Small packing rooms and shops wrap cartons, books and trays in loose shrink film and need the film drawn tight on all sides, underside included. They pack a few hundred pieces a day, by hand, and have a bench rather than floor space. They need a benchtop heat shrink tunnel: a conveyor that carries the wrapped goods through a heated hood. One person lays packs on at one end and takes them off at the other.

Film types differ, so the user must be able to set speed, temperature and the balance of heat from above and below. Goods must not be left standing in the heat because a knob was turned down. A jam, or a failed temperature control, must end the heating without the user's help. Scraps of film melt inside, so a fitter must be able to open the chamber on site with hand tools. The room is dry and indoors, at up to 25 °C.

| Item | Target or limit |
|---|---|
| Yearly volume | 400 |
| Largest pack section | 230 mm wide, 130 mm high |
| Shortest pack | 90 mm, carried without tipping |
| Load on the conveyor | 8 kg, also as one short pack |
| Speed | adjustable from 3 to 8 m/min |
| Chamber temperature | up to 180 °C, ready within 15 min |
| Bench space, with leads at the rear | 1,250 mm long, 700 mm deep, 660 mm high |
| Mass | 65 kg, for two people to lift |
| Supply | 220 V, 50 Hz, single phase, 32 A socket |
| Hood's long sides at 180 °C inside | 60 °C at most; the surrounds of the openings may be hotter if marked |

The designer's answer:

**What the pack asks of the passage**

A pack 230 mm wide and 130 mm high needs room to stand a little askew. I make the lined mouth 302 mm wide. It stands 147 mm above the rods, or 145 mm under its screw heads. The hood is 780 mm long, so a pack spends 5 s in it at 9.1 m/min and 19 s at 2.5 m/min.

The hard load case is 8 kg in one pack 90 mm long. The underside must also see heat, so the conveyor has to be open.

**Rods instead of a belt**

A heat-proof belt is simple, but it shades the film beneath the pack and needs tracking. Rods between two roller chains leave gaps. With 9 mm sleeves at 25.4 mm spacing, 65 % of the underside is open. Spacing of 50.8 mm would open more, but a 90 mm pack could then rest on one rod and tip. At 25.4 mm it always has three.

Each rod is 6 mm free-cutting steel in a silicone sleeve that does not mark the film. With 80 N on three rods, each takes 27 N over 270 mm: 27 × 270 / 8 = 910 N·mm, over 21.2 mm³, gives 43 MPa. Even if one rod took all 80 N at mid-span, 80 × 270 / 4 = 5,400 N·mm would give 255 MPa, which bright-drawn bar still bears. The 84 rods sit in lugs on the chains and are held by E-clips, so one can be changed alone.

The chains' upper runs slide on stainless tracks. Their lower runs return over four shoes.

**Heat from both sides in a shallow space**

Hot air alone could do the work. At 5 kW and a 50 K drop it takes 0.13 m³/s. Half of that would have to pass between the conveyor's runs, where 53 mm is left above an insulated floor. Over a 216 mm width that is more than 5 m/s, blowing up under light packs. A quartz tube needs only 18 mm of height, at its ceramic ends.

So seven 750 W tubes heat the chamber: two under the roof, two at the sides and three below the rods. A six-bladed fan under the roof evens out the air. Its grille has 8 mm slots and lies 21 mm below the blades; ISO 13857 asks for 20 mm at that slot width.

The liner, tray and conveyor weigh about 16 kg. Warming them by 160 K takes 16 × 0.5 × 160 = 1,280 kJ, or 4 min at 5.25 kW before losses. The full load draws about 24 A.

**Keeping the heat in the chamber**

The liner, tray, tracks and grille are bare 430 stainless, since paint would not last there. The liner hangs on four 20 mm ceramic spacers, with 20 mm of glass fibre felt over it. The painted deck of the base is cut back from the oven. Below the tray, 10 mm of felt lies in a galvanised pan that screens the gearmotor and the return run.

For the hood's sides, felt at 0.05 W/m·K and outside air at 10 W/m²·K pass 155 / (0.4 + 0.1) = 310 W/m², which puts the wall 31 K over the room. The side tubes heat the liner locally above air temperature, so this needs a test. By the same sum the wall passes 60 °C once the liner is over 200 °C; the felt must then be thicker beside the tubes, where 19 mm is free outside it.

**Where the controls go**

The control box is 600 × 200 mm. The machine is 620 mm deep with its rear lead, so a box in front of the hood makes 820 mm, over the bench limit, and one behind puts the controls out of reach. Across the end it makes about 1,315 mm, also too long. On top it fits: the whole machine is 592 mm high. The price is heat from below, so the box stands on 8 mm spacers and has 80 slots in its rear wall. The air inside is still to be measured against the ratings of the controller and boards.

**A drive that holds its speed**

An induction motor on simple phase control slows markedly under load. A permanent-magnet DC gearmotor follows its voltage, so I use one of 40 W and 72 rpm. Ten teeth drive fourteen, and the conveyor sprockets also have fourteen: 72 × 10 × 12.7 mm gives 9.1 m/min. Goods and conveyor weigh about 16 kg. With friction of 0.3 they need 48 N, or 7 W at full speed.

The motor sits in the base near the outlet, so the drive roller pulls the loaded run. Both conveyor sprockets are welded to one tube, with their teeth in line, which keeps the rods square. Two screws at the inlet draw the idler axle out by up to 10 mm. That takes up 20 mm in a 2,134 mm chain, or 0.9 % of wear.

**Ending the heat without the user**

The heat switch is fed through the conveyor switch. The speed board needs a trimmer that sets the lowest speed, so that the knob cannot stop the conveyor. The contactor's coil is fed from behind the motor's fuse, so a jam that blows the fuse also drops out the heaters.

Each bank has its own fuse, power control and hand-reset cut-out. The upper cut-out opens at 230 °C. The lower one is set to 300 °C because its bulb lies in the tubes' glow, an estimated 40 to 65 K above the chamber.

**Making 400 a year**

At this volume I avoid dedicated press tools. Most sheet parts are laser cut and folded, which asks for one bend radius per thickness and holes clear of the bends. The hood cover is punched, because its side grooves are embossed in the same set-up; its round shoulders are rolled. The base and hood are welded before powder coating.

Axles, tubes and rods are turned from stock sizes. Curtains and the tray's felt are cut on steel-rule dies. Motors, chains, 6002 bearings, heaters, switches and the 72 mm controller are bought, and their standard faces set the cut-outs.

**Order of assembly**

1. Weld and coat the base, then fit the inlet, lower cut-out, pan and felt.
2. Lay in the tray with its tubes wired together.
3. Lift in the rollers from below, then fit tracks and terminal covers.
4. Feed the conveyor round, close it, and fit the shoes and drive.
5. On the bench, hang the liner in the hood, add the control box, then fit fan, grille and throats from below.
6. Lower this unit on the base and slide it 12 mm into its keyholes. Fasten two screws and plug in one lead.
7. Close the box, hang the curtains, test earth and insulation, and run hot.

**Check against the brief**

| Target | Verdict |
|---|---|
| Pack 230 × 130 mm | Met: 302 × 145 mm at the tightest place; sleeves 260 mm long |
| Shortest pack 90 mm | Support met: always on three rods; the curtains' push on a light, tall pack to be tested |
| Load 8 kg | Rods met by calculation: 255 MPa if one takes it all at mid-span; the tray's ledges, which carry the tracks, to be tested |
| 3 to 8 m/min | Top speed met at 9.1; the low end, to be set near 2.5, to be tested with 8 kg on, so that the knob never stops the goods |
| 180 °C within 15 min | To be tested |
| Bench space | Met: about 1,115 × 620 × 592 mm, over screw heads and rear lead |
| 65 kg | Estimated below 60 kg; to be weighed |
| Supply | Met: about 24 A |
| Long sides 60 °C | To be tested; estimated 56 °C away from the side tubes. Marking missed at the outlet, which has no label |
| Heat ends after a jam or control fault | Stalled conveyor or control fault: provided by the circuit, the first only once the motor's fuse is in; fuse trip, also at the lowest speed, and cut-out trips to be tested. Missed for a pack that sticks while the rods run on under it: its drag of about 24 N does not stall the motor. A light barrier at each mouth must time every pack through and open the contactor's coil circuit when one is overdue; the time allowed at each speed has to be worked out and tested |
| Chamber opens with hand tools | Met: two screws and one plug |

Some weak spots remain. If the control sticks on, the lower cut-out opens only at about 235 to 260 °C in the chamber. That can char a carton left there, so the setting must be proved with a carton inside, or lowered, before release. The silicone sleeves may need renewing after such a fault. Changing a lower tube or wiping the tray means lifting off the hood, with the control box on it, and slackening the conveyor. The hood's ends have no felt, and only the inlet end carries a hot-surface label; the outlet needs one too. Nothing forces the user to let the conveyor run on until the chamber has cooled, so a pack left inside can scorch. A thermostat must keep conveyor and fan running after the conveyor switch is turned off, with the heat switch and the contactor's coil dead even if the controller's relay sticks; the price is that only the main switch then stops the rods at once.

The model below still lacks the light barriers, the run-on thermostat and the outlet's label. Its speed board is drawn bare, without the trimmer and the motor's fuse. It cannot be released until all five are in.

design.py (build123d, millimetres) builds the pieces and their assembly, and ends with product, the parts list, where each made piece names the folder of its shop programs. Its other words: bodies: what moves as one, the first standing still; joins: how the copies of a body hold; joints: a tree, each at 0 in the pose drawn; after: joints that move first; loose: taken away before the rest moves; couples: gears, screws, belts and cables; cables: drawn only; order: each copy with the way it comes from, and how far; show: about six seconds of the product at work; bends: pressed aside as the other moves; limbs: a latch, tab or flap that bends as part of its piece; carries: the load of its use; yearly: how many are made in a year; spec: the ratings, loads, sizes and flows of such a product. Part 1 of 3:

FILE: design.py
"""Benchtop heat shrink tunnel: a rod conveyor carries wrapped goods from left to right through a heated hood."""
from math import acos, atan2, cos, degrees, radians, sin, sqrt, tan

from build123d import *


SHEET, BASE_T, BRACKET_T, MOUNT_T = 1, 1.2, 1.5, 3
PILOT, CLEAR, CLEAR_M6 = 3.2, 5, 7  # for tapping screws 4.2; for these and M4; for M6 across a bend
WELD_GAP = 0.4  # between a cut bore and its seat
CLINCH = {4: (5.4, 7.9, 2), 5: (6.4, 8.7, 2), 6: (8.7, 11, 4)}  # hole, body, height
WIRE_HOLE, WAVE = 16, 0.5  # for a grommet; a wave washer pressed flat
VENT_W, VENT_H, VENT_PITCH = 6, 36, 12
BOTH = (-1, 1)

# Base: z from its lower edge
LENGTH, WIDTH, HEIGHT = 1100, 470, 186
MOUTH, SILL, RETURN, LIP = 305, 100, 18, 27
HEM, HEM_X = 15, 440
CORNER_LEG, CORNER_H, CORNER_HOLES, CORNER_Z = 135, 38, (33, 102), 19
FOOT_D, FOOT_H, FOOT_IN = 30, 3, 28
MOTOR_BOLTS = [(351, 112), (421, 112), (386, 43)]
SLOT = 11
TENSION_Y = 218
PLATE_W, PLATE_H, PLATE_T, PLATE_AT = 137, 68, 0.5, (30, 147)
DECK_CUT = (760, 410)  # keeps the painted deck out of the oven
BASE_VENTS, BASE_VENTS_AT = 30, (230, 45)  # air for the gearmotor
INLET_D, INLET_AT, LOWER_CUTOUT_AT = 25, (250, 110), (170, 110)  # in the rear wall

# Conveyor: roller chain ISO 606 no. 083, with a lug on every outer link
PITCH, ROLLER, LINK_H, LINK_T, LINK_GAP = 12.7, 7.75, 10.3, 1.3, 4.9
TEETH, LINKS, CHAIN_Y, LUG = 14, 168, 140, 12
SPROCKET_T = 4
AXLE_X, AXLE_Z = (LINKS - TEETH) * PITCH / 4, 149
ROD_D, ROD_L, SLEEVE_D, SLEEVE_BORE, SLEEVE_L = 6, 278, 9, 5.6, 260  # with its clips off, a rod slips out of the lugs
ROD_GROOVE_D, ROD_GROOVE_W, ROD_GROOVE_Y = 4, 0.75, 136.4  # for E-clips DIN 6799 size 4
TUBE_D, TUBE_WALL, TUBE_L = 38, 4, 376
AXLE_D, BEARING_D, BEARING_W = 15, 32, 9  # ball bearing 6002
AXLE_BAR, SEAT_D, HOUSING_D, IDLER_L, DRIVE_L = 17, 14.99, 31.98, 454, 467
END_PLAY = 0.3  # on each side of a bearing
JOURNAL_Y, RING_Y = TUBE_L / 2 - BEARING_W - END_PLAY, TUBE_L / 2 + END_PLAY
RING_GROOVE_D, RING_GROOVE_W = 14.3, 1.1  # for circlips DIN 471 size 15
AXLE_THREAD = 20
GUIDE_Y = 193
CROSS_X, CROSS_FOOT, TRACK_L, TRACK_Y, TRACK_SCREWS = 376, 131, 850, 121, (-390, -130, 130, 390)
RAMP, RAMP_ANGLE = 18, 15  # lead-in of tracks and shoes
SHOE_Y, SHOE_W, SHOE_L, SHOE_SCREWS = 141.5, 12.5, 60, [(166, 143), (182, 143)]
TRAY_L, TRAY_W, TRAY_EDGE, TRAY_LIP = 740, 216, 147, 171
PAN_W, PAN_Z, PAN_WING, PAD, PAN_SCREWS = 256, 120, (190, 157), 10, [(-60, 141), (60, 141)]

# Drive: DC motor with a 4GN gearhead (frame 80, four M5 on a circle of 94, shaft 10); 72 rpm give 9.1 m/min
PINION_TEETH, DRIVE_LINKS, DRIVE_SPAN, DRIVE_Y = 10, 34, 139.5, -163
GEARHEAD, GEARHEAD_PCD, GEARHEAD_Y, MOTOR_Z, SHAFT_RISE = 80, 94, -137, 50, 15
PINION_HUB = dict(d=22, length=18, spigot=18, nose=7, bore=10)
SET_SCREW = 5

# Hood: z from the top of the base
HOOD_L, HOOD_W, HOOD_H, SHOULDER = 780, 462, 229, 15
MOUTH_H = 157
GROOVES, GROOVE_W, GROOVE_DEPTH, GROOVE_L, GROOVE_R = (72, 142), 7, 3.5, 766, 1  # they stop short of the ends
HOOD_FLANGE, HOOD_SCREW, KEYHOLE = 18, (-360, 221), 12  # with the cleats undone, it slides this far and lifts off
CLEAT, CLEAT_H, CLEAT_AT = 20, 13, (HOOD_L / 2 + 11, 221)
STRIP_L, STRIP_H, STRIP_RISE, STRIP_Z = 350, 24, 3.5, 170
STRIP_HOLE, STRIP_SCREWS = 3.8, (-145, 0, 145)
CURTAIN_W, CURTAIN_H, CURTAIN_T, CURTAIN_TOP = 322, 161, 0.3, STRIP_H / 2 + 0.5
INLET_CURTAIN_W = MOUTH - 5  # cut to swing into the mouth, where it would lap the jambs and crease
LABEL = 42
LINER_L, LINER_W, LINER_H, LINER_R, LINER_FOOT, WOOL = 774, 382, 200, 20, 2, 20
LINER_SCREW_Y = 140
FRAME_X, TAB, TAB_Y, HEATER_PLAY = 320, 21, 150, 1.5  # heater brackets
THROAT_PLAY, THROAT_SCREWS = 0.5, [(11, -60), (11, 60)]
GRILLE_SLOT, GRILLE_PITCH, GRILLE_COUNT = (8, 66), (12, 71), (51, 4)  # ISO 13857: 20 from the blades
UPPER_HEATERS = [(-175, 90), (-100, 179), (100, 179), (175, 90)]
LOWER_HEATERS = [(-70, 147), (0, 147), (70, 147)]
NECK_D, LINK_X, LINK_W = 11, 335, 10
GUARD_D, GUARD_L, GUARD_THREAD, GUARD_Y, GUARD_Z = 4.5, 660, 22, 162, 66
DUCT_X, DUCT_Y, ROOF_DUCT_X, TRAY_DUCT_Z, PAN_DUCT_Z = 350, 50, 270, 151, 139  # wire ways
PROBE_HOLE, PROBE_AT, UPPER_BULB_AT, LOWER_BULB_AT = 8.4, (-150, 0), (ROOF_DUCT_X, DUCT_Y), (93, 150)
FAN_D, FAN_BLADES, FAN_PITCH, FAN_Z, SHAFT_HOLE = 140, 6, 40, 190, 12
FAN_SHAFT_D, FAN_THREAD, FAN_THREAD_L, FAN_WASHER = 8, 6, 12, 1.6

# Control box: z from its underside
BOX_L, BOX_W, BOX_H, BEVEL, BOX_GAP = 600, 200, 161, 16, 8
SPACER_D, SPACER_BORE, SPACER_X = 12, 6, 230
SPACERS = [(x * SPACER_X, y * 78) for x in BOTH for y in BOTH]
COVER_SCREW_X, COVER_SCREW_Z, TOP_SCREWS = 290, (35, 125), [(-250, 0), (289, 0)]
COVER_PLAY, BOX_VENTS, BOX_VENT_RISE = 0.8, 40, 86
SLACK, SLACK_Z = 90, (126, 150)  # service loops in the wires to the cover
FASCIA_W, FASCIA_H, FASCIA_Z = 300, 100, 74
RIVETS = [(x * (FASCIA_W / 2 - 5), y * (FASCIA_H / 2 - 5)) for x in BOTH for y in BOTH]
CONTROLLER_AT, CONTROLLER_CUT = (-101, 5), 68  # IEC 61554 cut-out for 72 x 72
DISPLAYS = [(0, 18, 40, 12), (4, 2.5, 28, 9)]  # x, y, width, height
KNOBS = [(x, -1) for x in (-39, 8, 118)]
POT_LUG = 9  # keeps a potentiometer from turning
POT_PITCH = 5  # of its three terminals, the wiper's in the middle
KNOB_TURN, TICKS, TICK_FROM, TICK_TO = 270, 7, 15, 18
ROCKERS, ROCKER_CUT, ROCKER_PIVOT = [(46, -2), (79, -2)], (22, 28), -2
BREAKER_Z, BREAKER_CUT, HANDLE_PIVOT = 89, (40, 49), -8
RAIL, RAIL_DEPTH = 35, 51  # IEC 60715 rail
GLAND_AT = (70, 91)
UPPER_CUTOUT_AT = (-45, 91)  # in the right end
FAN_SCREWS = [(x, y) for x in (-33, 33) for y in (-33, 33)]
RAIL_STUD_Y = 39
MAINS_AT, MAINS_EARS, FUSE_AT, FUSE_EARS = (-195, -52), 26, (-160, -12), 19
HEATER_FUSES, HEATER_FUSE_EARS = [(-90, 12), (-90, -14)], 36
CONTACTOR_AT, CONTACTOR_EARS, BLOCK_AT, BLOCK_EARS = (-160, 45), 29, (-85, 50), 32
EARTH_AT, BASE_EARTH_AT, COVER_EARTH_AT = (-225, 55), (310, 110), (-215, 80)
LINER_EARTH_AT, HOOD_EARTH_AT, TRAY_EARTH_AT = (362, 0), (-210, -8), (355, 35)  # away from the tubes' glow
BOARD_T, BOARD_Z = 1.6, 10
BOARD, BOARD_X, BOARD_PITCH = (76, 70), 160, 78  # upper heat, lower heat and speed in a row
TERMINALS = dict(out=((-22, -24), 0, 9.52), mains=((-1.5, -24), 0, 9.52), knob=((25, 4), 90, 7.5),
                 coil=((25, -16), 90, 7.5))  # first pole, turn, pitch
TRIAC_AT, TRIAC_LEGS, TRIAC_HOLE = (-10, 28), 5.475, 26  # TOP3 case
SINK_AT, SINK_H, SINK_BASE, SINK_SCREW_X = (137, 37), 90, 6, 58.5
FINS, FIN_PITCH, FIN_T, FIN_H = 14, 13, 2, 24
PACK = (200, 150, 100)


def polar(radius, angle):
    return Vector(radius, 0).rotate(Axis.Z, angle)


def pitch_radius(teeth):
    return PITCH / 2 / sin(radians(180 / teeth))


BASE_Z = FOOT_H + BRACKET_T
HOOD_Z = BASE_Z + HEIGHT
BOX_Z = HOOD_Z + HOOD_H + BOX_GAP
TRACK_Z = AXLE_Z + pitch_radius(TEETH) - LINK_H / 2
CROSS_Z = TRACK_Z - BRACKET_T - SHEET
TRAY_Z = PAN_Z + SHEET + PAD
SHOE_Z = 2 * AXLE_Z - TRACK_Z - LINK_H
THROAT_H = MOUTH_H - THROAT_PLAY
SHAFT_Z = MOTOR_Z + SHAFT_RISE
MOTOR_X = AXLE_X - sqrt(DRIVE_SPAN**2 - (AXLE_Z - SHAFT_Z) ** 2)
GEARHEAD_HOLES = [polar(GEARHEAD_PCD / 2, angle) for angle in (45, 135, 225, 315)]
LINER_SCREWS = [(x * SPACER_X, y * LINER_SCREW_Y) for x in BOTH for y in BOTH]
FAN_SHOULDER = HOOD_H + BOX_GAP - FAN_Z - FAN_WASHER
BOARDS = [(BOARD_X + n * BOARD_PITCH, 0) for n in (-1, 0, 1)]
TRIAC_X = [x + TRIAC_AT[0] - SINK_AT[0] for x, _ in BOARDS[:2]]
BOARD_HOLES = [(x * (BOARD[0] / 2 - 5), y * (BOARD[1] / 2 - 5)) for x in BOTH for y in BOTH]
TRIAC_Z = BOARD_Z + TRIAC_HOLE - SHEET
LOW = (Align.CENTER, Align.CENTER, Align.MIN)
HIGH = (Align.CENTER, Align.CENTER, Align.MAX)


# ---- Sheet metal features

def section(t, *corners, radii=None):
    """Section of folded sheet: the metal lies left of the corners; the inside radius is t unless given."""
    points = [Vector(corner) for corner in corners]
    start = points[0]
    with BuildSketch() as sketch:
        with BuildLine():
            for a, b, c, radius in zip(points, points[1:], points[2:], radii or [t] * len(points)):
                into, onward = (b - a).normalized(), (c - b).normalized()
                setback = (radius + t * (into.cross(onward).Z > 0)) * tan(radians(into.get_angle(onward) / 2))
                leg = Line(start, b - into * setback)
                start = TangentArc(leg @ 1, b + onward * setback, tangent=into) @ 1
            Line(start, points[-1])
            offset(amount=t, side=Side.LEFT)
        make_face()
    return sketch.sketch


def flange(t, corner, out, up, length, depth, reach=3, angle=90):
    """A flange: the sheet runs along out to the middle of the outside corner, and turns up."""
    plane = Plane(corner, x_dir=out, z_dir=Vector(out).cross(Vector(up)))
    extrude(plane * section(t, (-reach * t, 0), (0, 0), polar(depth, angle)), length / 2, both=True)


def skid(t, flat, near, far):
    """A strip for a chain to slide on, from y = near to far, its top at z = 0 and both ends turned down."""
    tip = Vector(flat / 2, 0) + polar(RAMP, -RAMP_ANGLE)
    profile = section(t, tip, (flat / 2, 0), (-flat / 2, 0), (-tip.X, tip.Y))
    extrude(Plane.XZ.offset(-near) * profile, far - near, dir=(0, 1, 0))


def slots(width, *ways):
    """A slot along each way, from corner to corner."""
    with BuildSketch() as sketch:
        for way in ways:
            for start, end in zip(way, way[1:]):
                SlotCenterPoint((Vector(start) + Vector(end)) / 2, end, width)
    return sketch.sketch


def pierce(plane, d, points):
    """Holes through the sheet that lies at the plane."""
    with Locations(plane), Locations(*points):
        Cylinder(d / 2, 2 * MOUNT_T, mode=Mode.SUBTRACT)


# ---- Base

def side_channel(bolts):
    """A side of the base, at +y: hem, wall, deck and lip."""
    wall, deck = Plane.XZ.offset(-WIDTH / 2), Plane.XY.offset(HEIGHT)
    with BuildPart() as side:
        profile = section(BASE_T, (WIDTH / 2 - HEM, 0), (WIDTH / 2, 0), (WIDTH / 2, HEIGHT), (MOUTH / 2, HEIGHT),
                          (MOUTH / 2, HEIGHT - LIP))
        extrude(Plane.YZ * profile, LENGTH / 2 - BASE_T, both=True)
        with Locations(*[(s * (HEM_X + LENGTH / 4), WIDTH / 2) for s in BOTH]):  # the axles go in here
            Box(LENGTH / 2, 3 * HEM, 4 * BASE_T, mode=Mode.SUBTRACT)
        with BuildSketch(Plane.XZ.offset(-MOUTH / 2)):  # the lip clears the sprocket tubes
            with Locations(*[(s * (AXLE_X - 11), AXLE_Z) for s in BOTH]):
                RectangleRounded(78, TUBE_D + 6, 8)
        extrude(amount=2 * BASE_T, both=True, mode=Mode.SUBTRACT)
        with BuildSketch(wall):
            for x, z, d in [(AXLE_X, AXLE_Z, 9), *bolts]:
                with Locations((x - SLOT / 2, z)):
                    SlotCenterToCenter(SLOT, d)
        extrude(amount=BASE_T, mode=Mode.SUBTRACT)
        pierce(wall, CLINCH[6][0], [(s * (LENGTH / 2 - x), CORNER_Z) for s in BOTH for x in CORNER_HOLES])
        with BuildSketch(deck):
            RectangleRounded(*DECK_CUT, 5)
            with Locations(Vector(HOOD_SCREW) + (KEYHOLE, 0)):  # keyhole for a shoulder screw DIN 923 M5
                Circle(6.5)
            add(slots(8, [HOOD_SCREW, Vector(HOOD_SCREW) + (KEYHOLE, 0)]))
        extrude(amount=-LIP, mode=Mode.SUBTRACT)
        pierce(deck, CLINCH[6][0], [CLEAT_AT])
    return side.part


def make_front_side():
    return mirror(side_channel([(x, z, CLEAR_M6) for x, z in MOTOR_BOLTS]), Plane.XZ)


def make_rear_side():
    wall = Plane.XZ.offset(-WIDTH / 2)
    with BuildPart() as side:
        add(side_channel([]))
        for d, at in [(INLET_D + 0.5, INLET_AT), (10.5, LOWER_CUTOUT_AT), (5, BASE_EARTH_AT)]:
            pierce(wall, d, [at])
        with BuildSketch(wall), Locations(BASE_VENTS_AT), GridLocations(VENT_PITCH, 0, BASE_VENTS, 1):
            SlotOverall(VENT_H, VENT_W, rotation=90)
        extrude(amount=BASE_T, mode=Mode.SUBTRACT)
    return side.part


def make_drive_end():
    bend = 2 * BASE_T
    jamb_top = HEIGHT - LIP - BASE_T
    with BuildPart() as end:
        with BuildSketch(Plane.YZ) as face:
            with Locations((0, bend)):
                Rectangle(WIDTH - bend, CORNER_H, align=LOW[1:])  # clear of the corner brackets' bends
            with Locations((0, CORNER_H)):
                Rectangle(WIDTH, HEIGHT - CORNER_H, align=LOW[1:])
            with Locations((0, SILL - bend)):
                Rectangle(MOUTH, HEIGHT, align=LOW[1:], mode=Mode.SUBTRACT)
                Rectangle(MOUTH + 2 * bend, HEIGHT - LIP - SILL + bend, align=LOW[1:], mode=Mode.SUBTRACT)
            fillet(face.vertices().group_by(Axis.Y)[-1], bend)
        extrude(amount=BASE_T)
        flange(BASE_T, (0, 0, 0), (0, 0, -1), (1, 0, 0), WIDTH - 2 * HEM, HEM)
        flange(BASE_T, (0, 0, SILL), (0, 0, 1), (1, 0, 0), MOUTH - 2 * RETURN, RETURN)
        for s in BOTH:
            flange(BASE_T, (0, s * MOUTH / 2, (SILL + jamb_top) / 2), (0, -s, 0), (1, 0, 0), jamb_top - SILL, RETURN)
        pierce(Plane.YZ, CLINCH[6][0], [(s * (WIDTH / 2 - y), CORNER_Z) for s in BOTH for y in CORNER_HOLES])
    return end.part


def make_idler_end():
    with BuildPart() as end:
        add(make_drive_end())
        pierce(Plane.YZ, CLEAR_M6, [(s * TENSION_Y, AXLE_Z) for s in BOTH])
    return end.part


def make_corner_bracket():
    t, sole = BRACKET_T, 55
    with BuildPart() as bracket:
        extrude(Pos(0, 0, t) * section(t, (-t, CORNER_LEG), (-t, -t), (CORNER_LEG, -t)), CORNER_H - t, dir=(0, 0, 1))
        with Locations((-t, 2 * t, 0.2)):
            Box(t, CORNER_LEG - 2 * t, t, align=Align.MIN)
        flange(t, (CORNER_LEG / 2 + t, -t, -t), (0, 0, -1), (0, 1, 0), CORNER_LEG - 2 * t, sole)
        with Locations((-t, 2 * t, -t)):  # the sole bears under the other leg too
            Box(4 * t, sole - 3 * t, t, align=Align.MIN)
        chamfer(bracket.edges().filter_by(Axis.Z).filter_by_position(Axis.Z, -t, 0).group_by(Axis.X)[-1].sort_by(Axis.Y)[-1], 40)
        for wall in (Plane.XZ, Plane.YZ):
            pierce(wall, CLEAR_M6, [(hole, CORNER_Z) for hole in CORNER_HOLES])
    return bracket.part


def make_cross_member():
    top = CROSS_Z - 2 * BRACKET_T
    with BuildPart() as member:
        with BuildSketch(Plane.YZ), Locations((0, CROSS_FOOT)):
            Rectangle(WIDTH - 2 * BASE_T, HEIGHT - LIP - 2 - CROSS_FOOT, align=LOW[1:])
            Rectangle(2 * TRAY_EDGE, top - CROSS_FOOT, align=LOW[1:])
        extrude(amount=BRACKET_T)
        flange(BRACKET_T, (0, 0, CROSS_Z), (0, 0, 1), (1, 0, 0), 2 * TRAY_EDGE, 24)
        pierce(Plane.XY.offset(CROSS_Z), PILOT, [(TRACK_SCREWS[-1] - CROSS_X, s * TRACK_Y) for s in BOTH])
        pierce(Plane.YZ, PILOT, PAN_SCREWS + [(s * y, z) for y, z in SHOE_SCREWS for s in BOTH])
    return member.part


def make_chain_shoe():  # carries the lower run clear of the gearmotor, and leaves its side free for the connecting link
    t, (inner, z), (outer, _) = MOUNT_T, *SHOE_SCREWS
    with BuildPart() as shoe:
        skid(t, SHOE_L, SHOE_Y, SHOE_Y + SHOE_W)
        with Locations((3 * t, SHOE_Y, -t)):
            Box(SHOE_L / 2 - 4 * t, outer + 8 - SHOE_Y, t, align=Align.MIN)
        flange(t, (0, (inner + outer) / 2, -t), (-1, 0, 0), (0, 0, 1), outer - inner + 16, round(z + 13 - SHOE_Z))
        pierce(Plane.YZ, CLEAR, [(y, z - SHOE_Z) for y, z in SHOE_SCREWS])
    return shoe.part


def make_tension_guide():  # its foot backs the end wall behind the tension screw
    reach = LENGTH / 2 - BASE_T - AXLE_X
    with BuildPart() as guide:
        extrude(section(MOUNT_T, (0, WIDTH / 2 - BASE_T - GUIDE_Y), (0, 0), (reach + 15, 0)), 17, both=True)
        with BuildSketch(Plane.XZ), Locations((reach + 10, 0)):
            SlotCenterToCenter(40, AXLE_D + 0.6)
        extrude(amount=-MOUNT_T, mode=Mode.SUBTRACT)
        pierce(Plane.YZ, CLEAR_M6, [(TENSION_Y - GUIDE_Y, 0)])
    return guide.part


def make_rating_plate():
    with BuildPart() as plate:
        with BuildSketch():
            RectangleRounded(PLATE_W, PLATE_H, 4)
        extrude(amount=PLATE_T)
    return plate.part


def make_tray_pan():  # holds the insulation, and screens bench, gearmotor and lower run from the tray
    y, (wing, z) = PAN_W / 2, PAN_WING
    with BuildPart() as pan:
        profile = section(SHEET, (-wing, z), (-y, z), (-y, PAN_Z), (y, PAN_Z), (y, z), (wing, z))
        extrude(Plane.YZ * profile, CROSS_X - 3 * SHEET, both=True)
        for s in BOTH:
            flange(SHEET, (s * CROSS_X, 0, PAN_Z), (s, 0, 0), (0, 0, 1), PAN_W - 8, 32)
            pierce(Plane.YZ.offset(s * CROSS_X), CLEAR, PAN_SCREWS)
        pierce(Plane.XZ.offset(-y), WIRE_HOLE, [(s * DUCT_X, PAN_DUCT_Z) for s in BOTH])
    return pan.part


def make_tray_insulation():
    y, floor, top = PAN_W / 2 - SHEET, PAN_Z + SHEET, PAN_WING[1] + 3
    with BuildPart() as pad:
        profile = section(PAD, (-y, top), (-y, floor), (y, floor), (y, top), radii=[PAD + 1] * 2)
        extrude(Plane.YZ * profile, DUCT_X - 15, both=True)
        with Locations((0, 0, floor)):  # the floor runs on under the wire ways, to the pan's ends
            Box(2 * (CROSS_X - 2 * SHEET), TRAY_W - 2 * PAD, PAD, align=LOW)
    return pad.part


def make_tray():  # the oven's floor, out to the liner's feet
    half = [(TRAY_W / 2, TRAY_Z), (TRAY_W / 2, CROSS_Z), (TRAY_LIP, CROSS_Z), (TRAY_LIP, HEIGHT)]
    with BuildPart() as tray:
        extrude(Plane.YZ * section(SHEET, *[(-y, z) for y, z in half[::-1]], *half), TRAY_L / 2, both=True)
        top = Plane.XY.offset(CROSS_Z)
        with BuildSketch(top), Locations(*[(0, s * (TRAY_EDGE - 18)) for s in BOTH]):  # ears that lie on the cross members
            Rectangle(2 * TRACK_SCREWS[-1] + 20, 36)
        extrude(amount=SHEET)
        pierce(top, CLEAR_M6, [(x, s * TRACK_Y) for x in TRACK_SCREWS[::3] for s in BOTH])  # room to grow when hot
        pierce(top, PILOT, [(x, s * TRACK_Y) for x in TRACK_SCREWS[1:3] for s in BOTH])
        pierce(Plane.XY.offset(TRAY_Z), 5, [TRAY_EARTH_AT])
        pierce(Plane.XZ.offset(-TRAY_W / 2), WIRE_HOLE, [(s * DUCT_X, TRAY_DUCT_Z) for s in BOTH])
    return tray.part


def make_track():
    with BuildPart() as track:
        skid(BRACKET_T, TRACK_L, TRACK_Y - 9, CHAIN_Y + 10)
        pierce(Plane.XY, CLEAR_M6, [(x, TRACK_Y) for x in TRACK_SCREWS[::3]])
        pierce(Plane.XY, CLEAR, [(x, TRACK_Y) for x in TRACK_SCREWS[1:3]])
    return track.part

def make_terminal_cover():  # its lip keeps the lower tubes in their slots
    lip, end = FRAME_X - 9, TRACK_SCREWS[-1]
    with BuildPart() as cover:
        with Locations((lip + 3 * SHEET, 0)):
            Box(end + 10 - lip - 3 * SHEET, 2 * TRACK_Y + 16, SHEET, align=(Align.MIN, Align.CENTER, Align.MIN))
        flange(SHEET, (lip, 0, SHEET), (-1, 0, 0), (0, 0, -1), TRAY_W - 8, 16.5)
        pierce(Plane.XY, CLEAR, [(end, s * TRACK_Y) for s in BOTH])
    return cover.part


# ---- Conveyor and drive

def chain_links(links, big, small, span, phase):
    """The place of each link of a chain round a sprocket at the origin and one at x = span; +y points outward."""
    far, r_big, r_small = Vector(span, 0), pitch_radius(big), pitch_radius(small)
    leave = degrees(acos((r_big - r_small) / span))
    wrap_big, wrap_small = big * (1 - leave / 180), small * leave / 180
    run = (links - wrap_big - wrap_small) / 2

    def pin(n):
        n %= links
        if n < wrap_big:
            return polar(r_big, leave + n * 360 / big)
        if (n := n - wrap_big) < run:
            return polar(r_big, -leave) + (far + polar(r_small - r_big, -leave)) * n / run
        if (n := n - run) < wrap_small:
            return far + polar(r_small, n * 360 / small - leave)
        return polar(r_big, leave) + (far + polar(r_small - r_big, leave)) * (1 - (n - wrap_small) / run)

    ends = [(pin(n + phase), pin(n + phase + 1)) for n in range(links)]
    return [Location((a + b) / 2, degrees(atan2(a.Y - b.Y, a.X - b.X))) for a, b in ends]


CONVEYOR = chain_links(LINKS, TEETH, TEETH, 2 * AXLE_X, 0.7)
DRIVE = chain_links(DRIVE_LINKS, TEETH, PINION_TEETH, DRIVE_SPAN, 0)


def chain_link(inside, pin_d, pin_l, lug=0):
    """Two plates and their rollers or pins; lug: the side (-1 or 1) whose plate carries a rod."""
    with BuildPart() as link:
        for side in BOTH:
            with BuildSketch(Plane.XY.offset(side * inside)):
                SlotCenterToCenter(PITCH, LINK_H)
                if side == lug:
                    with Locations((0, LUG)):
                        Circle(PITCH / 2)
                        Rectangle(PITCH, LUG, align=HIGH[1:])
                        Circle(ROD_D / 2 + 0.1, mode=Mode.SUBTRACT)
            extrude(amount=side * LINK_T)
        with GridLocations(PITCH, 0, 2, 1):
            Cylinder(pin_d / 2, pin_l)
    return link.part


def make_chain(places, lug=0):
    with BuildPart() as chain:
        with Locations(*places[1::2]):
            add(chain_link(LINK_GAP / 2, ROLLER, LINK_GAP))
        with Locations(*places[::2]):
            add(chain_link(LINK_GAP / 2 + LINK_T + 0.1, 4.1, 12.9, lug))
    return chain.part


def toothed_plate(teeth, bore):
    """Sprocket for ISO 606 chain no. 083: each flank is an arc about the next roller."""
    radius, seat = pitch_radius(teeth), ROLLER / 2 + 0.1
    centre, neighbour = polar(radius, 0), polar(radius, 360 / teeth)
    root = centre + (neighbour - centre) * seat / PITCH
    tip = neighbour + (root - neighbour).rotate(Axis.Z, 30)
    with BuildSketch() as gap:
        with BuildLine():
            ThreePointArc(root, (radius - seat, 0), (root.X, -root.Y))
            mirror(RadiusArc(root, tip, seat - PITCH), Plane.XZ)
            Polyline(tip, (radius + PITCH, 0), (tip.X, -tip.Y))
        make_face()
    with BuildPart() as plate:
        with BuildSketch():
            Circle(round(radius + 2.3, 1))
            Circle(bore / 2, mode=Mode.SUBTRACT)
            with PolarLocations(0, teeth):
                add(gap.sketch, mode=Mode.SUBTRACT)
        extrude(amount=SPROCKET_T / 2, both=True)
    return plate.part


def make_sprocket():  # welded in a jig that spaces the pair and lines up their teeth
    return toothed_plate(TEETH, TUBE_D + WELD_GAP)


def make_pinion():
    return toothed_plate(PINION_TEETH, PINION_HUB["spigot"] + WELD_GAP)


def make_pinion_hub():  # a spigot for the pinion at z = 0, and a set screw along +y
    d, length, spigot, nose, bore = PINION_HUB.values()
    with BuildPart() as hub:
        Cylinder(d / 2, length, align=HIGH)
        Cylinder(spigot / 2, nose, align=LOW)
        chamfer([hub.edges().filter_by(GeomType.CIRCLE).sort_by(Axis.Z)[end] for end in (0, -1)], 0.5)
        Hole(bore / 2)
        with Locations(Plane.XZ), Locations((0, -length / 2)):
            Cylinder(SET_SCREW / 2, d, align=HIGH, mode=Mode.SUBTRACT)
    return hub.part


def make_sprocket_tube():
    with BuildPart() as tube:
        Cylinder(TUBE_D / 2, TUBE_L)
        chamfer(tube.edges().filter_by(GeomType.CIRCLE), 0.5)
        Hole(TUBE_D / 2 - TUBE_WALL)
        with Locations(*[(0, 0, s * (TUBE_L - BEARING_W) / 2) for s in BOTH]):  # seats for bearings 6002
            Cylinder(HOUSING_D / 2, BEARING_W, mode=Mode.SUBTRACT)
    return tube.part


def grooves(d, width, inner):
    """Two ring grooves, the inner wall of each at z = +-inner."""
    with Locations(*[(0, 0, s * (inner + width / 2)) for s in BOTH]):
        add(make_ring(2 * d, d, width, -width / 2), mode=Mode.SUBTRACT)


def axle(length):
    with BuildPart() as part:
        Cylinder(SEAT_D / 2, length)
        chamfer(part.edges().filter_by(GeomType.CIRCLE), 0.5)
        Cylinder(AXLE_BAR / 2, 2 * JOURNAL_Y)
        grooves(RING_GROOVE_D, RING_GROOVE_W, RING_Y)
    return part.part


def make_idler_axle():
    with BuildPart() as part:
        add(axle(IDLER_L))
        with Locations(Plane.YZ), Locations(*[(0, s * TENSION_Y) for s in BOTH]):
            Hole(3)
    return part.part


def make_drive_axle():
    with BuildPart() as part:
        add(axle(DRIVE_L))
        with Locations(Plane.XY.offset(DRIVE_L / 2), Plane.YX.offset(DRIVE_L / 2)):
            Hole(4, AXLE_THREAD)
            Hole(3.4, AXLE_THREAD + 5)
    return part.part


def make_rod():
    with BuildPart() as rod:
        Cylinder(ROD_D / 2, ROD_L)
        chamfer(rod.edges().filter_by(GeomType.CIRCLE), 0.5)
        grooves(ROD_GROOVE_D, ROD_GROOVE_W, ROD_GROOVE_Y)
    return rod.part


def make_sleeve():
    return make_ring(SLEEVE_D, SLEEVE_BORE, SLEEVE_L, -SLEEVE_L / 2)


def make_motor_bracket():
    wall, left = BASE_T - WIDTH / 2, MOTOR_X - GEARHEAD / 2 - 5
    with BuildPart() as bracket:
        profile = section(MOUNT_T, (wall, MOTOR_BOLTS[0][1] + 13), (wall, BASE_T), (GEARHEAD_Y, BASE_T),
                          (GEARHEAD_Y, MOTOR_Z + GEARHEAD / 2 + 2))
        extrude(Plane.YZ.offset(left) * profile, MOTOR_BOLTS[1][0] + 14 - left, dir=(1, 0, 0))
        pierce(Plane.XZ.offset(-wall), CLINCH[6][0], MOTOR_BOLTS)
        face = Plane((MOTOR_X, GEARHEAD_Y, MOTOR_Z), (1, 0, 0), (0, -1, 0))
        pierce(face, 5.5, GEARHEAD_HOLES)
        pierce(face, 35, [(0, SHAFT_RISE)])
    return bracket.part


# ---- Hood

def arch(width, height, radius, foot=0, mouth=MOUTH_H):
    """Outline of a plate that stands astride the tunnel's mouth."""
    with BuildSketch() as sketch:
        with Locations((0, foot)):
            Rectangle(width, height - foot, align=LOW[1:])
        fillet(sketch.vertices().group_by(Axis.Y)[-1], radius)
        Rectangle(MOUTH, 2 * mouth, mode=Mode.SUBTRACT)
    return sketch.sketch


def housing(t, width, height, radius, flange, foot=0):
    """Section of an inverted U with round shoulders, standing on inward flanges."""
    y = width / 2
    return Plane.YZ * section(t, (y - flange, foot), (y, foot), (y, height), (-y, height), (-y, foot), (flange - y, foot),
                              radii=[t, radius - t, radius - t, t])


def make_hood_cover():
    with BuildPart() as rib:
        with BuildSketch():
            RectangleRounded(GROOVE_L + 2 * GROOVE_DEPTH, GROOVE_W + 2 * GROOVE_DEPTH, GROOVE_R + GROOVE_DEPTH)
        extrude(amount=GROOVE_DEPTH, taper=45)
    with BuildPart() as cover:
        extrude(housing(SHEET, HOOD_W, HOOD_H, SHOULDER, HOOD_FLANGE), HOOD_L / 2 - SHEET, both=True)
        for inset, mode in ((SHEET, Mode.ADD), (0, Mode.SUBTRACT)):  # grooves, embossed
            with Locations(*[Plane((0, s * (HOOD_W / 2 - inset), z), (1, 0, 0), (0, -s, 0)) for s in BOTH for z in GROOVES]):
                add(rib.part, mode=mode)
        pierce(Plane.XY, CLINCH[5][0], [(HOOD_SCREW[0], s * HOOD_SCREW[1]) for s in BOTH])
        roof = Plane.XY.offset(HOOD_H)
        pierce(roof, CLINCH[5][0], SPACERS)
        pierce(roof, SHAFT_HOLE, [(0, 0)])
        pierce(roof, WIRE_HOLE, [(s * ROOF_DUCT_X, DUCT_Y) for s in BOTH])
        pierce(roof, 5, [HOOD_EARTH_AT])
    return cover.part


def make_roof_stiffener():  # carries the control box and the liner out to the hood's walls
    web = LINER_H + WOOL + SHEET - HOOD_H
    with BuildPart() as stiffener:
        extrude(Plane.XZ * section(SHEET, (-15, 0), (-15, web), (15, web), (15, 0)), HOOD_W / 2 - SHOULDER, both=True)
        pierce(Plane.XY.offset(web), CLINCH[5][0], [(0, s * LINER_SCREW_Y) for s in BOTH])
    return stiffener.part


def make_hood_end():
    with BuildPart() as end:
        extrude(Plane.YZ * arch(HOOD_W, HOOD_H, SHOULDER), SHEET, dir=(1, 0, 0))
        pierce(Plane.YZ, 2.7, [(y, STRIP_Z) for y in STRIP_SCREWS])
    return end.part


def make_hood_cleat():
    with BuildPart() as cleat:
        extrude(Plane.XZ * section(BRACKET_T, (0, CLEAT_H), (0, 0), (CLEAT, 0)), CLEAT / 2, both=True)
        pierce(Plane.XY, CLEAR_M6, [(CLEAT_AT[0] - HOOD_L / 2, 0)])
    return cleat.part


def bent_strip():
    with BuildPart() as strip:
        profile = section(SHEET, (-STRIP_H / 2, 0), (0, STRIP_RISE), (STRIP_H / 2, 0), radii=[2])
        extrude(Plane.YZ * profile, STRIP_L / 2, both=True)
    return strip.part


def make_curtain_strip():
    with BuildPart() as strip:
        add(bent_strip())
        with Locations(*[(x, 0) for x in STRIP_SCREWS]):
            Hole(STRIP_HOLE / 2)
    return strip.part


def make_curtain(width):
    with BuildPart() as curtain:
        with BuildSketch(), Locations((0, CURTAIN_TOP)):
            RectangleRounded(width, CURTAIN_H, 1, align=HIGH[1:])
        extrude(amount=CURTAIN_T)
        pierce(Plane.XY, 4, [(x, 0) for x in STRIP_SCREWS])
    return curtain.part


def make_liner():  # hangs in the hood on ceramic spacers, and touches no painted sheet
    with BuildPart() as liner:
        extrude(housing(SHEET, LINER_W, LINER_H, LINER_R, 23, LINER_FOOT), LINER_L / 2, both=True)
        for d, points in [(6.5, LINER_SCREWS), (WIRE_HOLE, [(s * DUCT_X, DUCT_Y) for s in BOTH]), (SHAFT_HOLE, [(0, 0)]),
                          (PROBE_HOLE, [PROBE_AT, UPPER_BULB_AT]), (5, [LINER_EARTH_AT])]:
            pierce(Plane.XY.offset(LINER_H), d, points)
    return liner.part


def make_insulation():
    y, top = LINER_W / 2 + WOOL, LINER_H + WOOL
    with BuildPart() as blanket:
        profile = section(WOOL, (y, LINER_FOOT), (y, top), (-y, top), (-y, LINER_FOOT), radii=[LINER_R, LINER_R])
        extrude(Plane.YZ * profile, LINER_L / 2, both=True)
        with Locations((0, 0, top)), Locations((0, 0), PROBE_AT, UPPER_BULB_AT, *LINER_SCREWS, *[(s * DUCT_X, DUCT_Y) for s in BOTH]):
            Hole(11, WOOL)
    return blanket.part


def make_heater_frame():  # each tube lies in an open slot, and leaves by itself through the mouth
    top, lintel = LINER_H - SHEET, THROAT_H + SHEET
    (side, low), (roof, high) = UPPER_HEATERS[3], UPPER_HEATERS[2]
    ways = [[(side, low), (MOUTH / 2 - NECK_D, low)], [(roof, high), (roof + 20, high), (roof + 20, lintel - NECK_D)]]
    with BuildPart() as frame:
        with BuildSketch(Plane.YZ):
            add(arch(LINER_W - 2 * SHEET - WELD_GAP, top - 2 * SHEET, LINER_R, LINER_FOOT + 2 * SHEET, lintel + 2 * SHEET))
            add(slots(NECK_D + 0.5, *[[(s * y, z) for y, z in way] for way in ways for s in BOTH]), mode=Mode.SUBTRACT)
        extrude(amount=SHEET)
        flange(SHEET, (SHEET, 0, top), (0, 0, 1), (-1, 0, 0), 2 * TAB_Y, TAB)
        flange(SHEET, (0, 0, lintel), (0, 0, -1), (1, 0, 0), 2 * THROAT_SCREWS[1][1] + 30, TAB)
        pierce(Plane.XY.offset(lintel), CLINCH[4][0], THROAT_SCREWS)
        pierce(Plane.YZ, 5.5, [(s * GUARD_Y, GUARD_Z) for s in BOTH])
    return frame.part


def make_throat():
    """Lines the mouth and shuts the heaters' terminals off from it; two screws free it, and it draws out."""
    y = MOUTH / 2 - THROAT_PLAY
    with BuildPart() as throat:
        profile = section(SHEET, (y, LINER_FOOT), (y, THROAT_H), (-y, THROAT_H), (-y, LINER_FOOT))
        extrude(Plane.YZ.offset(-SHEET) * profile, HOOD_L / 2 - FRAME_X - SHEET, dir=(1, 0, 0))
        pierce(Plane.XY.offset(THROAT_H), CLEAR, THROAT_SCREWS)
    return throat.part


def make_grille():  # keeps hands and film from the fan and the roof tubes
    y = MOUTH / 2 - 2
    with BuildPart() as grille:
        with BuildSketch():
            Rectangle(2 * (FRAME_X + TAB), 2 * (y - 3 * SHEET))
            with GridLocations(*GRILLE_PITCH, *GRILLE_COUNT):
                Rectangle(*GRILLE_SLOT, mode=Mode.SUBTRACT)
        extrude(amount=SHEET)
        for s in BOTH:
            flange(SHEET, (0, s * y, 0), (0, s, 0), (0, 0, 1), 2 * FRAME_X - 8, 10)
        pierce(Plane.XY, 6, [(s * (FRAME_X + x), y) for x, y in THROAT_SCREWS for s in BOTH])
    return grille.part


def make_heater_bracket():  # each tube lifts out of an open slot
    floor, top = TRAY_Z + SHEET, CROSS_Z
    with BuildPart() as bracket:
        extrude(Plane.XZ * section(SHEET, (SHEET - TAB, floor), (SHEET, floor), (SHEET, top)), TRAY_W / 2 - 3, both=True)
        extrude(Plane.YZ * slots(NECK_D + 0.5, *[[(y, z), (y, top)] for y, z in LOWER_HEATERS]), SHEET, both=True, mode=Mode.SUBTRACT)
        pierce(Plane.YZ, PROBE_HOLE, [LOWER_BULB_AT])
    return bracket.part


def heater_link(heaters, *path):
    with BuildPart() as link:
        with BuildSketch():
            with BuildLine(mode=Mode.PRIVATE) as line:
                FilletPolyline(*path, radius=15) if len(path) > 2 else Line(*path)
            SlotArc(line.wire(), LINK_W)
        extrude(amount=SHEET, dir=(0, 0, 1))
        pierce(Plane.XY, CLEAR, heaters)
    return link.part


def make_upper_link():
    (y, low), (_, high) = UPPER_HEATERS[3], UPPER_HEATERS[2]
    return heater_link(UPPER_HEATERS, (-y, low), (-y, high), (y, high), (y, low))


def make_lower_link():
    return heater_link(LOWER_HEATERS, LOWER_HEATERS[0], LOWER_HEATERS[-1])


def make_guard_rail():
    with BuildPart() as rail:
        Cylinder(GUARD_D / 2, GUARD_L)
        with Locations(*[(0, 0, s * (GUARD_L - GUARD_THREAD) / 2) for s in BOTH]):  # M5, rolled
            Cylinder(2.5, GUARD_THREAD)
    return rail.part


def make_fan():  # pitched to blow down on the goods
    arm, root, depth = 16, 36, 18
    with BuildPart() as fan:
        with BuildSketch():
            Circle(26)
            with PolarLocations(FAN_D / 4, FAN_BLADES):
                Rectangle(FAN_D / 2, arm)
        extrude(amount=SHEET)
        add(make_shaft(FAN_THREAD + 0.2, 0, SHEET, SHEET), mode=Mode.SUBTRACT)
        for angle in range(0, 360, 360 // FAN_BLADES):
            corner = Vector((FAN_D / 2 + root) / 2, arm / 2 + 2 * SHEET, SHEET).rotate(Axis.Z, angle)
            flange(SHEET, corner, polar(1, angle + 90), (0, 0, -1), FAN_D / 2 - root, depth, angle=FAN_PITCH)
    return fan.part


# ---- Control box

def make_spacer():
    return make_ring(SPACER_D, SPACER_BORE, BOX_GAP)


def make_box_chassis():
    x, y, top = BOX_L / 2, (BOX_W - COVER_PLAY) / 2 - SHEET, BOX_H - SHEET
    with BuildPart() as shell:
        extrude(Plane.XZ * section(SHEET, (-x, top), (-x, 0), (x, 0), (x, top)), y, both=True)
        with BuildSketch(Plane.YZ):
            Polygon((0, 0), (y - 4, 0), (y - 4, 3), (y - 2, 3), (y - 2, top - BEVEL + 2), (y - BEVEL + 2, top - 2), (0, top - 2), align=None)
            mirror(about=Plane.YZ)
        extrude(amount=BOX_L, both=True, mode=Mode.INTERSECT)
        for s, (screw_x, _) in zip(BOTH, TOP_SCREWS):
            flange(SHEET, (0, s * y, 0), (0, s, 0), (0, 0, 1), BOX_L - 8, 15, reach=5)
            flange(SHEET, (s * x, 0, top), (0, 0, 1), (-s, 0, 0), 2 * (y - BEVEL), x - abs(screw_x) + 9)
            for side in BOTH:
                flange(SHEET, (s * x, side * y, sum(COVER_SCREW_Z) / 2), (0, side, 0), (-s, 0, 0), 120, 18)
    with BuildPart() as box:
        with Locations((0, COVER_PLAY / 2)):  # the cover is screwed at the rear, and has its play in front
            add(shell.part)
        pierce(Plane.XZ.offset(-y), CLINCH[4][0], [(s * COVER_SCREW_X, z) for s in BOTH for z in COVER_SCREW_Z])
        pierce(Plane.XY.offset(top), CLINCH[4][0], TOP_SCREWS)
        for s in BOTH:
            pierce(Plane.YZ.offset(s * x), 20.5, [GLAND_AT])
        pierce(Plane.YZ.offset(x), 10.5, [UPPER_CUTOUT_AT])
        with BuildSketch(Plane.YZ.offset(-x)), Locations((0, BREAKER_Z)):
            Rectangle(*BREAKER_CUT)
        extrude(amount=SHEET, mode=Mode.SUBTRACT)
        with BuildSketch(), Locations((SINK_AT[0], SINK_AT[1] + SINK_BASE + FIN_H / 2)), GridLocations(FIN_PITCH, 0, FINS - 1, 1):
            SlotOverall(FIN_H, FIN_PITCH - 2 * FIN_T, rotation=90)  # air for the fins
        extrude(amount=SHEET, mode=Mode.SUBTRACT)
        for d, points in [(5.5, SPACERS), (CLINCH[5][0], FAN_SCREWS), (SHAFT_HOLE, [(0, 0)]), (5, [EARTH_AT]), (26, [HOOD_EARTH_AT]),
                          (WIRE_HOLE, [(s * ROOF_DUCT_X, DUCT_Y) for s in BOTH]), (CLINCH[4][0], EAR_SCREWS),
                          (4.2, STANDOFFS), (3.4, SINK_SCREWS)]:
            pierce(Plane.XY, d, points)
    return box.part


def panel_cutouts(barbs=0):
    with BuildSketch() as sketch:
        with Locations(CONTROLLER_AT):
            Rectangle(CONTROLLER_CUT, CONTROLLER_CUT)
        with Locations(*ROCKERS):
            Rectangle(ROCKER_CUT[0], ROCKER_CUT[1] + barbs)
        with Locations(*KNOBS):
            Circle(4.3)
        with Locations(*RIVETS):
            Circle(1.6)
    return sketch.sketch


def make_box_cover():
    y = BOX_W / 2
    with BuildPart() as cover:
        profile = section(SHEET, (y, 0), (y, BOX_H - BEVEL), (y - BEVEL, BOX_H), (BEVEL - y, BOX_H), (-y, BOX_H - BEVEL), (-y, 0))
        extrude(Plane.YZ * profile, BOX_L / 2, both=True)
        extrude(Plane.XZ.offset(y) * Pos(0, FASCIA_Z) * panel_cutouts(), SHEET, both=True, mode=Mode.SUBTRACT)
        rear = Plane.XZ.offset(-y)
        pierce(rear, CLEAR, [(s * COVER_SCREW_X, z) for s in BOTH for z in COVER_SCREW_Z])
        pierce(rear, 5, [COVER_EARTH_AT])
        pierce(Plane.XY.offset(BOX_H), CLEAR, TOP_SCREWS)
        pierce(Plane.XZ.offset(y), 3.5, [(u + POT_LUG, FASCIA_Z + v) for u, v in KNOBS])
        with BuildSketch(rear), Locations((0, COVER_EARTH_AT[1])), GridLocations(VENT_PITCH, BOX_VENT_RISE, BOX_VENTS, 2):
            SlotOverall(VENT_H, VENT_W, rotation=90)
        extrude(amount=SHEET, mode=Mode.SUBTRACT)
    return cover.part


TICK_MARKS = [(Vector(knob), 90 - KNOB_TURN / 2 + n * KNOB_TURN / (TICKS - 1)) for knob in KNOBS for n in range(TICKS)]


def make_fascia():
    with BuildPart() as fascia:
        with BuildSketch():
            RectangleRounded(FASCIA_W, FASCIA_H, 2)
            add(panel_cutouts(barbs=1.4), mode=Mode.SUBTRACT)
        extrude(amount=-SHEET)
        with BuildSketch():
            with Locations(*[Location(knob + polar((TICK_FROM + TICK_TO) / 2, angle), angle) for knob, angle in TICK_MARKS]):
                Rectangle(TICK_TO - TICK_FROM, 0.3)
        extrude(amount=-0.3, mode=Mode.SUBTRACT)
    return fascia.part

def make_breaker_bracket():  # its crown has the width of an IEC 60715 rail
    crown, leg, foot = RAIL_DEPTH - SHEET, 27, RAIL_STUD_Y + 8
    with BuildPart() as bracket:
        profile = section(BRACKET_T, (0, foot), (0, leg), (crown, leg), (crown, -leg), (0, -leg), (0, -foot))
        extrude(profile, RAIL / 2, both=True)
        pierce(Plane.YZ, 5.8, [(s * RAIL_STUD_Y, 0) for s in BOTH])
    return bracket.part


def make_speed_board():
    with BuildPart() as board:
        Box(*BOARD, BOARD_T, align=LOW)
        pierce(Plane.XY, 3.2, BOARD_HOLES)
    return board.part


def make_heater_board():
    with BuildPart() as board:
        add(make_speed_board())
        pierce(Plane.XY, 1.5, [(TRIAC_AT[0] + n * TRIAC_LEGS, TRIAC_AT[1]) for n in (-1, 0, 1)])
    return board.part


def sink_profile():
    with BuildSketch() as profile:
        Rectangle((FINS - 1) * FIN_PITCH + FIN_T, SINK_BASE, align=LOW[1:])
        with GridLocations(FIN_PITCH, 0, FINS, 1):
            Rectangle(FIN_T, SINK_BASE + FIN_H, align=LOW[1:])
        fillet([v for v in profile.vertices() if v.Y > 0], 0.8)
    return profile.sketch


def make_heat_sink():
    with BuildPart() as sink:
        extrude(sink_profile(), SINK_H)
        with Locations(Plane.XZ), Locations(*[(x, TRIAC_Z) for x in TRIAC_X]):
            Hole(2)
        with Locations(*[(s * SINK_SCREW_X, SINK_BASE / 2) for s in BOTH]):
            Hole(1.5, 9)
            Hole(1.25, 12)
    return sink.part


# ---- Bought units

def make_heater():
    with BuildPart() as heater:
        for d, end in [(12, FRAME_X - 15), (4, LINK_X + 7)]:
            Cylinder(d / 2, 2 * end)
        for d, start, end in [(18, FRAME_X - 15, FRAME_X - HEATER_PLAY), (NECK_D, FRAME_X - 15, LINK_X - 3), (8, LINK_X - 3, LINK_X)]:
            with Locations(*[(0, 0, s * (start + end) / 2) for s in BOTH]):
                Cylinder(d / 2, end - start)
    return heater.part


def make_gearmotor():
    with BuildPart() as motor:
        Box(GEARHEAD, GEARHEAD, 45, align=HIGH)
        fillet(motor.edges().filter_by(Axis.Z), 6)
        Cylinder(36, 160, align=HIGH)
        with Locations((0, SHAFT_RISE)):
            Cylinder(17, 3, align=LOW)
            Hole(5.05, 5)
        with Locations(*GEARHEAD_HOLES):
            Hole(2.5, 14)
    return motor.part


def make_shaft(d, start, end, flat):
    """A shaft with a flat on its +y side."""
    with BuildPart() as shaft:
        with Locations((0, 0, start)):
            Cylinder(d / 2, end - start, align=LOW)
        with Locations((0, d - 1, end)):
            Box(d, d, flat, align=HIGH, mode=Mode.SUBTRACT)
    return shaft.part


def make_fan_shaft():  # a nut draws the fan against its shoulder
    with BuildPart() as shaft:
        add(make_shaft(FAN_THREAD, 0, FAN_SHOULDER + FAN_THREAD_L, FAN_THREAD_L))
        add(make_ring(FAN_SHAFT_D, 0, FAN_SHOULDER + 10, -10))
    return shaft.part


def make_fan_motor():
    with BuildPart() as motor:
        Box(80, 80, 3, align=LOW)
        fillet(motor.edges().filter_by(Axis.Z), 6)
        Cylinder(36, 80, align=LOW)
        Hole(4.05, 10)
        pierce(Plane.XY, 5.5, FAN_SCREWS)
    return motor.part


def make_controller():
    with BuildPart() as controller:
        Box(72, 72, 9, align=LOW)
        chamfer(controller.edges().group_by(Axis.Z)[-1], 1)
        Box(67, 67, 70, align=HIGH)
        with Locations((0, 0, 9)):
            for x, y, width, height in DISPLAYS:
                with Locations((x, y)):
                    Box(width, height, 1, align=HIGH, mode=Mode.SUBTRACT)
            with Locations((0, 10), (0, -4), (0, -29)):
                Box(72, 0.6, 0.8, mode=Mode.SUBTRACT)
            with Locations((0, -19.5)), GridLocations(15.5, 0, 4, 1):
                Cone(5.5, 5, 1, align=LOW)
    return controller.part


def make_block(width, height, depth, window=0):
    with BuildPart() as block:
        Box(width, height, depth, align=HIGH)
        if window:
            Box(window, window, depth, align=HIGH, mode=Mode.SUBTRACT)
    return block.part


def make_potentiometer():
    with BuildPart() as pot:
        Cylinder(4, 7, align=LOW)
        Hole(3.05)
        Cylinder(12, 12, align=HIGH)
        with Locations((POT_LUG, 0)):
            Cylinder(1.5, 0.9, align=LOW)
        with Locations((0, -14, -6)):
            Box(14, 8, 1.5)
    return pot.part


def make_knob():
    with BuildPart() as knob:
        with BuildSketch(Plane.XZ):
            Polygon((8.5, 1), (14, 1), (14, 3.5), (11, 7), (10, 19), (8, 19), (8, 18.5), (0, 18.5), (0, 15), (3, 15),
                    (3, 6.5), (8.5, 6.5), align=None)
        revolve(axis=Axis.Z)
        with Locations((0, 0, 7)), PolarLocations(15, 7, 90 + 180 / 7):
            Cylinder(5.6, 12, align=LOW, mode=Mode.SUBTRACT)
        with Locations((0, 9.5, 19)):  # index
            Box(0.8, 3, 1, mode=Mode.SUBTRACT)
        with Locations(Plane.XZ), Locations((0, 11)):
            Cylinder(1.5, 12, align=LOW, mode=Mode.SUBTRACT)
    return knob.part


def snap_body(width, height, depth, panel):
    """What passes through a cut-out of this size, with a barb above and below behind the panel."""
    with BuildPart() as body:
        Box(width - 0.6, height - 0.6, depth, align=HIGH)
        with BuildSketch(Plane.YZ):
            y = height / 2
            Polygon((-y - 0.6, -panel), (1 - y, -depth), (y - 1, -depth), (y + 0.6, -panel), align=None)
        extrude(amount=4, both=True)
    return body.part


def make_switch():
    with BuildPart() as switch:
        Box(26, 31, 2.5, align=LOW)
        chamfer(switch.edges().group_by(Axis.Z)[-1], 1)
        add(snap_body(*ROCKER_CUT, 20, 2 * SHEET))
        with Locations((0, 0, ROCKER_PIVOT)):
            Cylinder(12.6, 19.2, rotation=(0, 90, 0), mode=Mode.SUBTRACT)
        with Locations((0, 0, -20)), GridLocations(12, 12, 2, 2):
            Box(0.8, 6.3, 9, align=HIGH)
    return switch.part


def make_rocker():
    with BuildPart() as rocker:
        with BuildSketch(Plane.YZ):
            Circle(12.5)
            Polygon((-13, 5), (0, 5.5), (13, 10.5), (13, 14), (-13, 14), align=None, mode=Mode.SUBTRACT)
        extrude(amount=9.5, both=True)
    return rocker.part


def make_breaker_frame():
    with BuildPart() as frame:
        Box(46, 54, 3, align=LOW)
        chamfer(frame.edges().group_by(Axis.Z)[-1], 1)
        add(snap_body(*BREAKER_CUT, 5, SHEET))
        Box(36.4, 45.4, 12, mode=Mode.SUBTRACT)
    return frame.part


def make_breaker():
    with BuildPart() as breaker:
        with Locations((0, 0, -6)):
            Box(36, 45, 10, align=LOW)
            Box(36, 80, RAIL_DEPTH, align=HIGH)
        with Locations((0, 0, -RAIL_DEPTH)):  # grips an IEC 60715 rail
            Box(36, RAIL + 0.2, BRACKET_T, align=HIGH, mode=Mode.SUBTRACT)
            Box(36, RAIL - 0.8, 6, align=HIGH, mode=Mode.SUBTRACT)
        with Locations((0, HANDLE_PIVOT, 1)), GridLocations(18, 0, 2, 1):
            Cylinder(7.1, 8.2, rotation=(0, 90, 0), mode=Mode.SUBTRACT)
    return breaker.part


def make_breaker_handle():
    with BuildPart() as handle:
        with GridLocations(18, 0, 2, 1):
            Cylinder(7, 8, rotation=(0, 90, 0))
            Box(8, 4, 15, rotation=(35, 0, 0), align=LOW)
        with Locations(Rot(35, 0, 0) * Pos(0, 0, 14)):
            Cylinder(3.5, 36, rotation=(0, 90, 0))
    return handle.part


def make_gland():
    with BuildPart() as gland:
        add(make_nut(12, 24, 5))
        Cylinder(10, 10, align=HIGH)
        Cylinder(11.5, 30, align=LOW)
        fillet(gland.edges().group_by(Axis.Z)[-1], 5)
        with Locations((0, 0, 8)):
            add(make_nut(12, 24, 13))
        Hole(6)
    return gland.part


def make_plug():  # IEC 60309, 32 A
    with BuildPart() as plug:
        with BuildSketch(Plane.XZ):
            Polygon((0, 0), (12, 0), (16, 4), (16, 22), (22, 26), (30, 84), (30, 94), (28.5, 94), (28.5, 140), (26, 140), (26, 96),
                    (0, 96), align=None)
        revolve(axis=Axis.Z)
        for angle, d in ((0, 8), (120, 6), (240, 6)):
            with Locations(polar(12.5, angle) + (0, 0, 96)):
                Cylinder(d / 2, 42, align=LOW)
    return plug.part


def make_eared(width, length, height, ears, hole, ear_w=12, ear_t=2):
    """A case with two screw ears along x."""
    with BuildPart() as unit:
        Box(width, length, height, align=LOW)
        with BuildSketch():
            SlotCenterToCenter(2 * ears, ear_w)
        extrude(amount=ear_t)
        pierce(Plane.XY, hole, [(s * ears, 0) for s in BOTH])
    return unit.part


def make_triac():
    back = SINK_AT[1] - TRIAC_AT[1]
    with BuildPart() as triac:
        with Locations((0, back, TRIAC_HOLE - 16.5)):
            Box(15.3, 4.5, 12.5, align=(Align.CENTER, Align.MAX, Align.MIN))
            Box(15.3, 1.5, 21, align=(Align.CENTER, Align.MAX, Align.MIN))
        pierce(Plane.XZ.offset(-back), 4.2, [(0, TRIAC_HOLE)])
        for n in (-1, 0, 1):
            leg = section(0.6, (0.3, -2), (0.3, 3), (back - 2.5, 7), (back - 2.5, 11))
            extrude(Plane.YZ.offset(n * TRIAC_LEGS) * leg, 0.6, both=True)
    return triac.part


def make_thermocouple():
    with BuildPart() as probe:
        add(make_nut(4, 12, 5))
        Cylinder(4, 10, align=HIGH)
        Cylinder(2.5, 36, align=HIGH)
        Cylinder(2.5, 14, align=LOW)
    return probe.part


def make_bulb_pocket():
    with BuildPart() as pocket:
        add(make_thermocouple())
        with Locations((0, 0, 14)):
            Hole(1.6, 48)
    return pocket.part


def make_cutout():  # its reset button stands in the threaded bush
    with BuildPart() as cutout:
        Box(40, 40, 34, align=HIGH)
        Cylinder(5, 9, align=LOW)
        Cylinder(2.5, 14, align=LOW)
    return cutout.part


def make_base_inlet():
    with BuildPart() as inlet:
        add(make_ring(INLET_D, 0, 33, -18))
        add(make_ring(34, 0, 3))
    return inlet.part


def make_base_coupler():
    with BuildPart() as coupler:
        add(make_ring(32, INLET_D, 10, -10))
        Cylinder(16, 6, align=LOW)
        Cone(14, 10, 45, align=LOW)
    return coupler.part


def make_grommet(sheet):
    with BuildPart() as grommet:
        add(make_ring(WIRE_HOLE + 4, WIRE_HOLE - 4, sheet + 3, -sheet - 1.5))
        add(make_ring(2 * WIRE_HOLE, WIRE_HOLE, sheet, -sheet), mode=Mode.SUBTRACT)
    return grommet.part


# ---- Standard parts

def make_ring(outside, bore, height, start=0):
    with BuildPart() as ring:
        with BuildSketch(Plane.XY.offset(start)):
            Circle(outside / 2)
            if bore:
                Circle(bore / 2, mode=Mode.SUBTRACT)
        extrude(amount=height)
    return ring.part
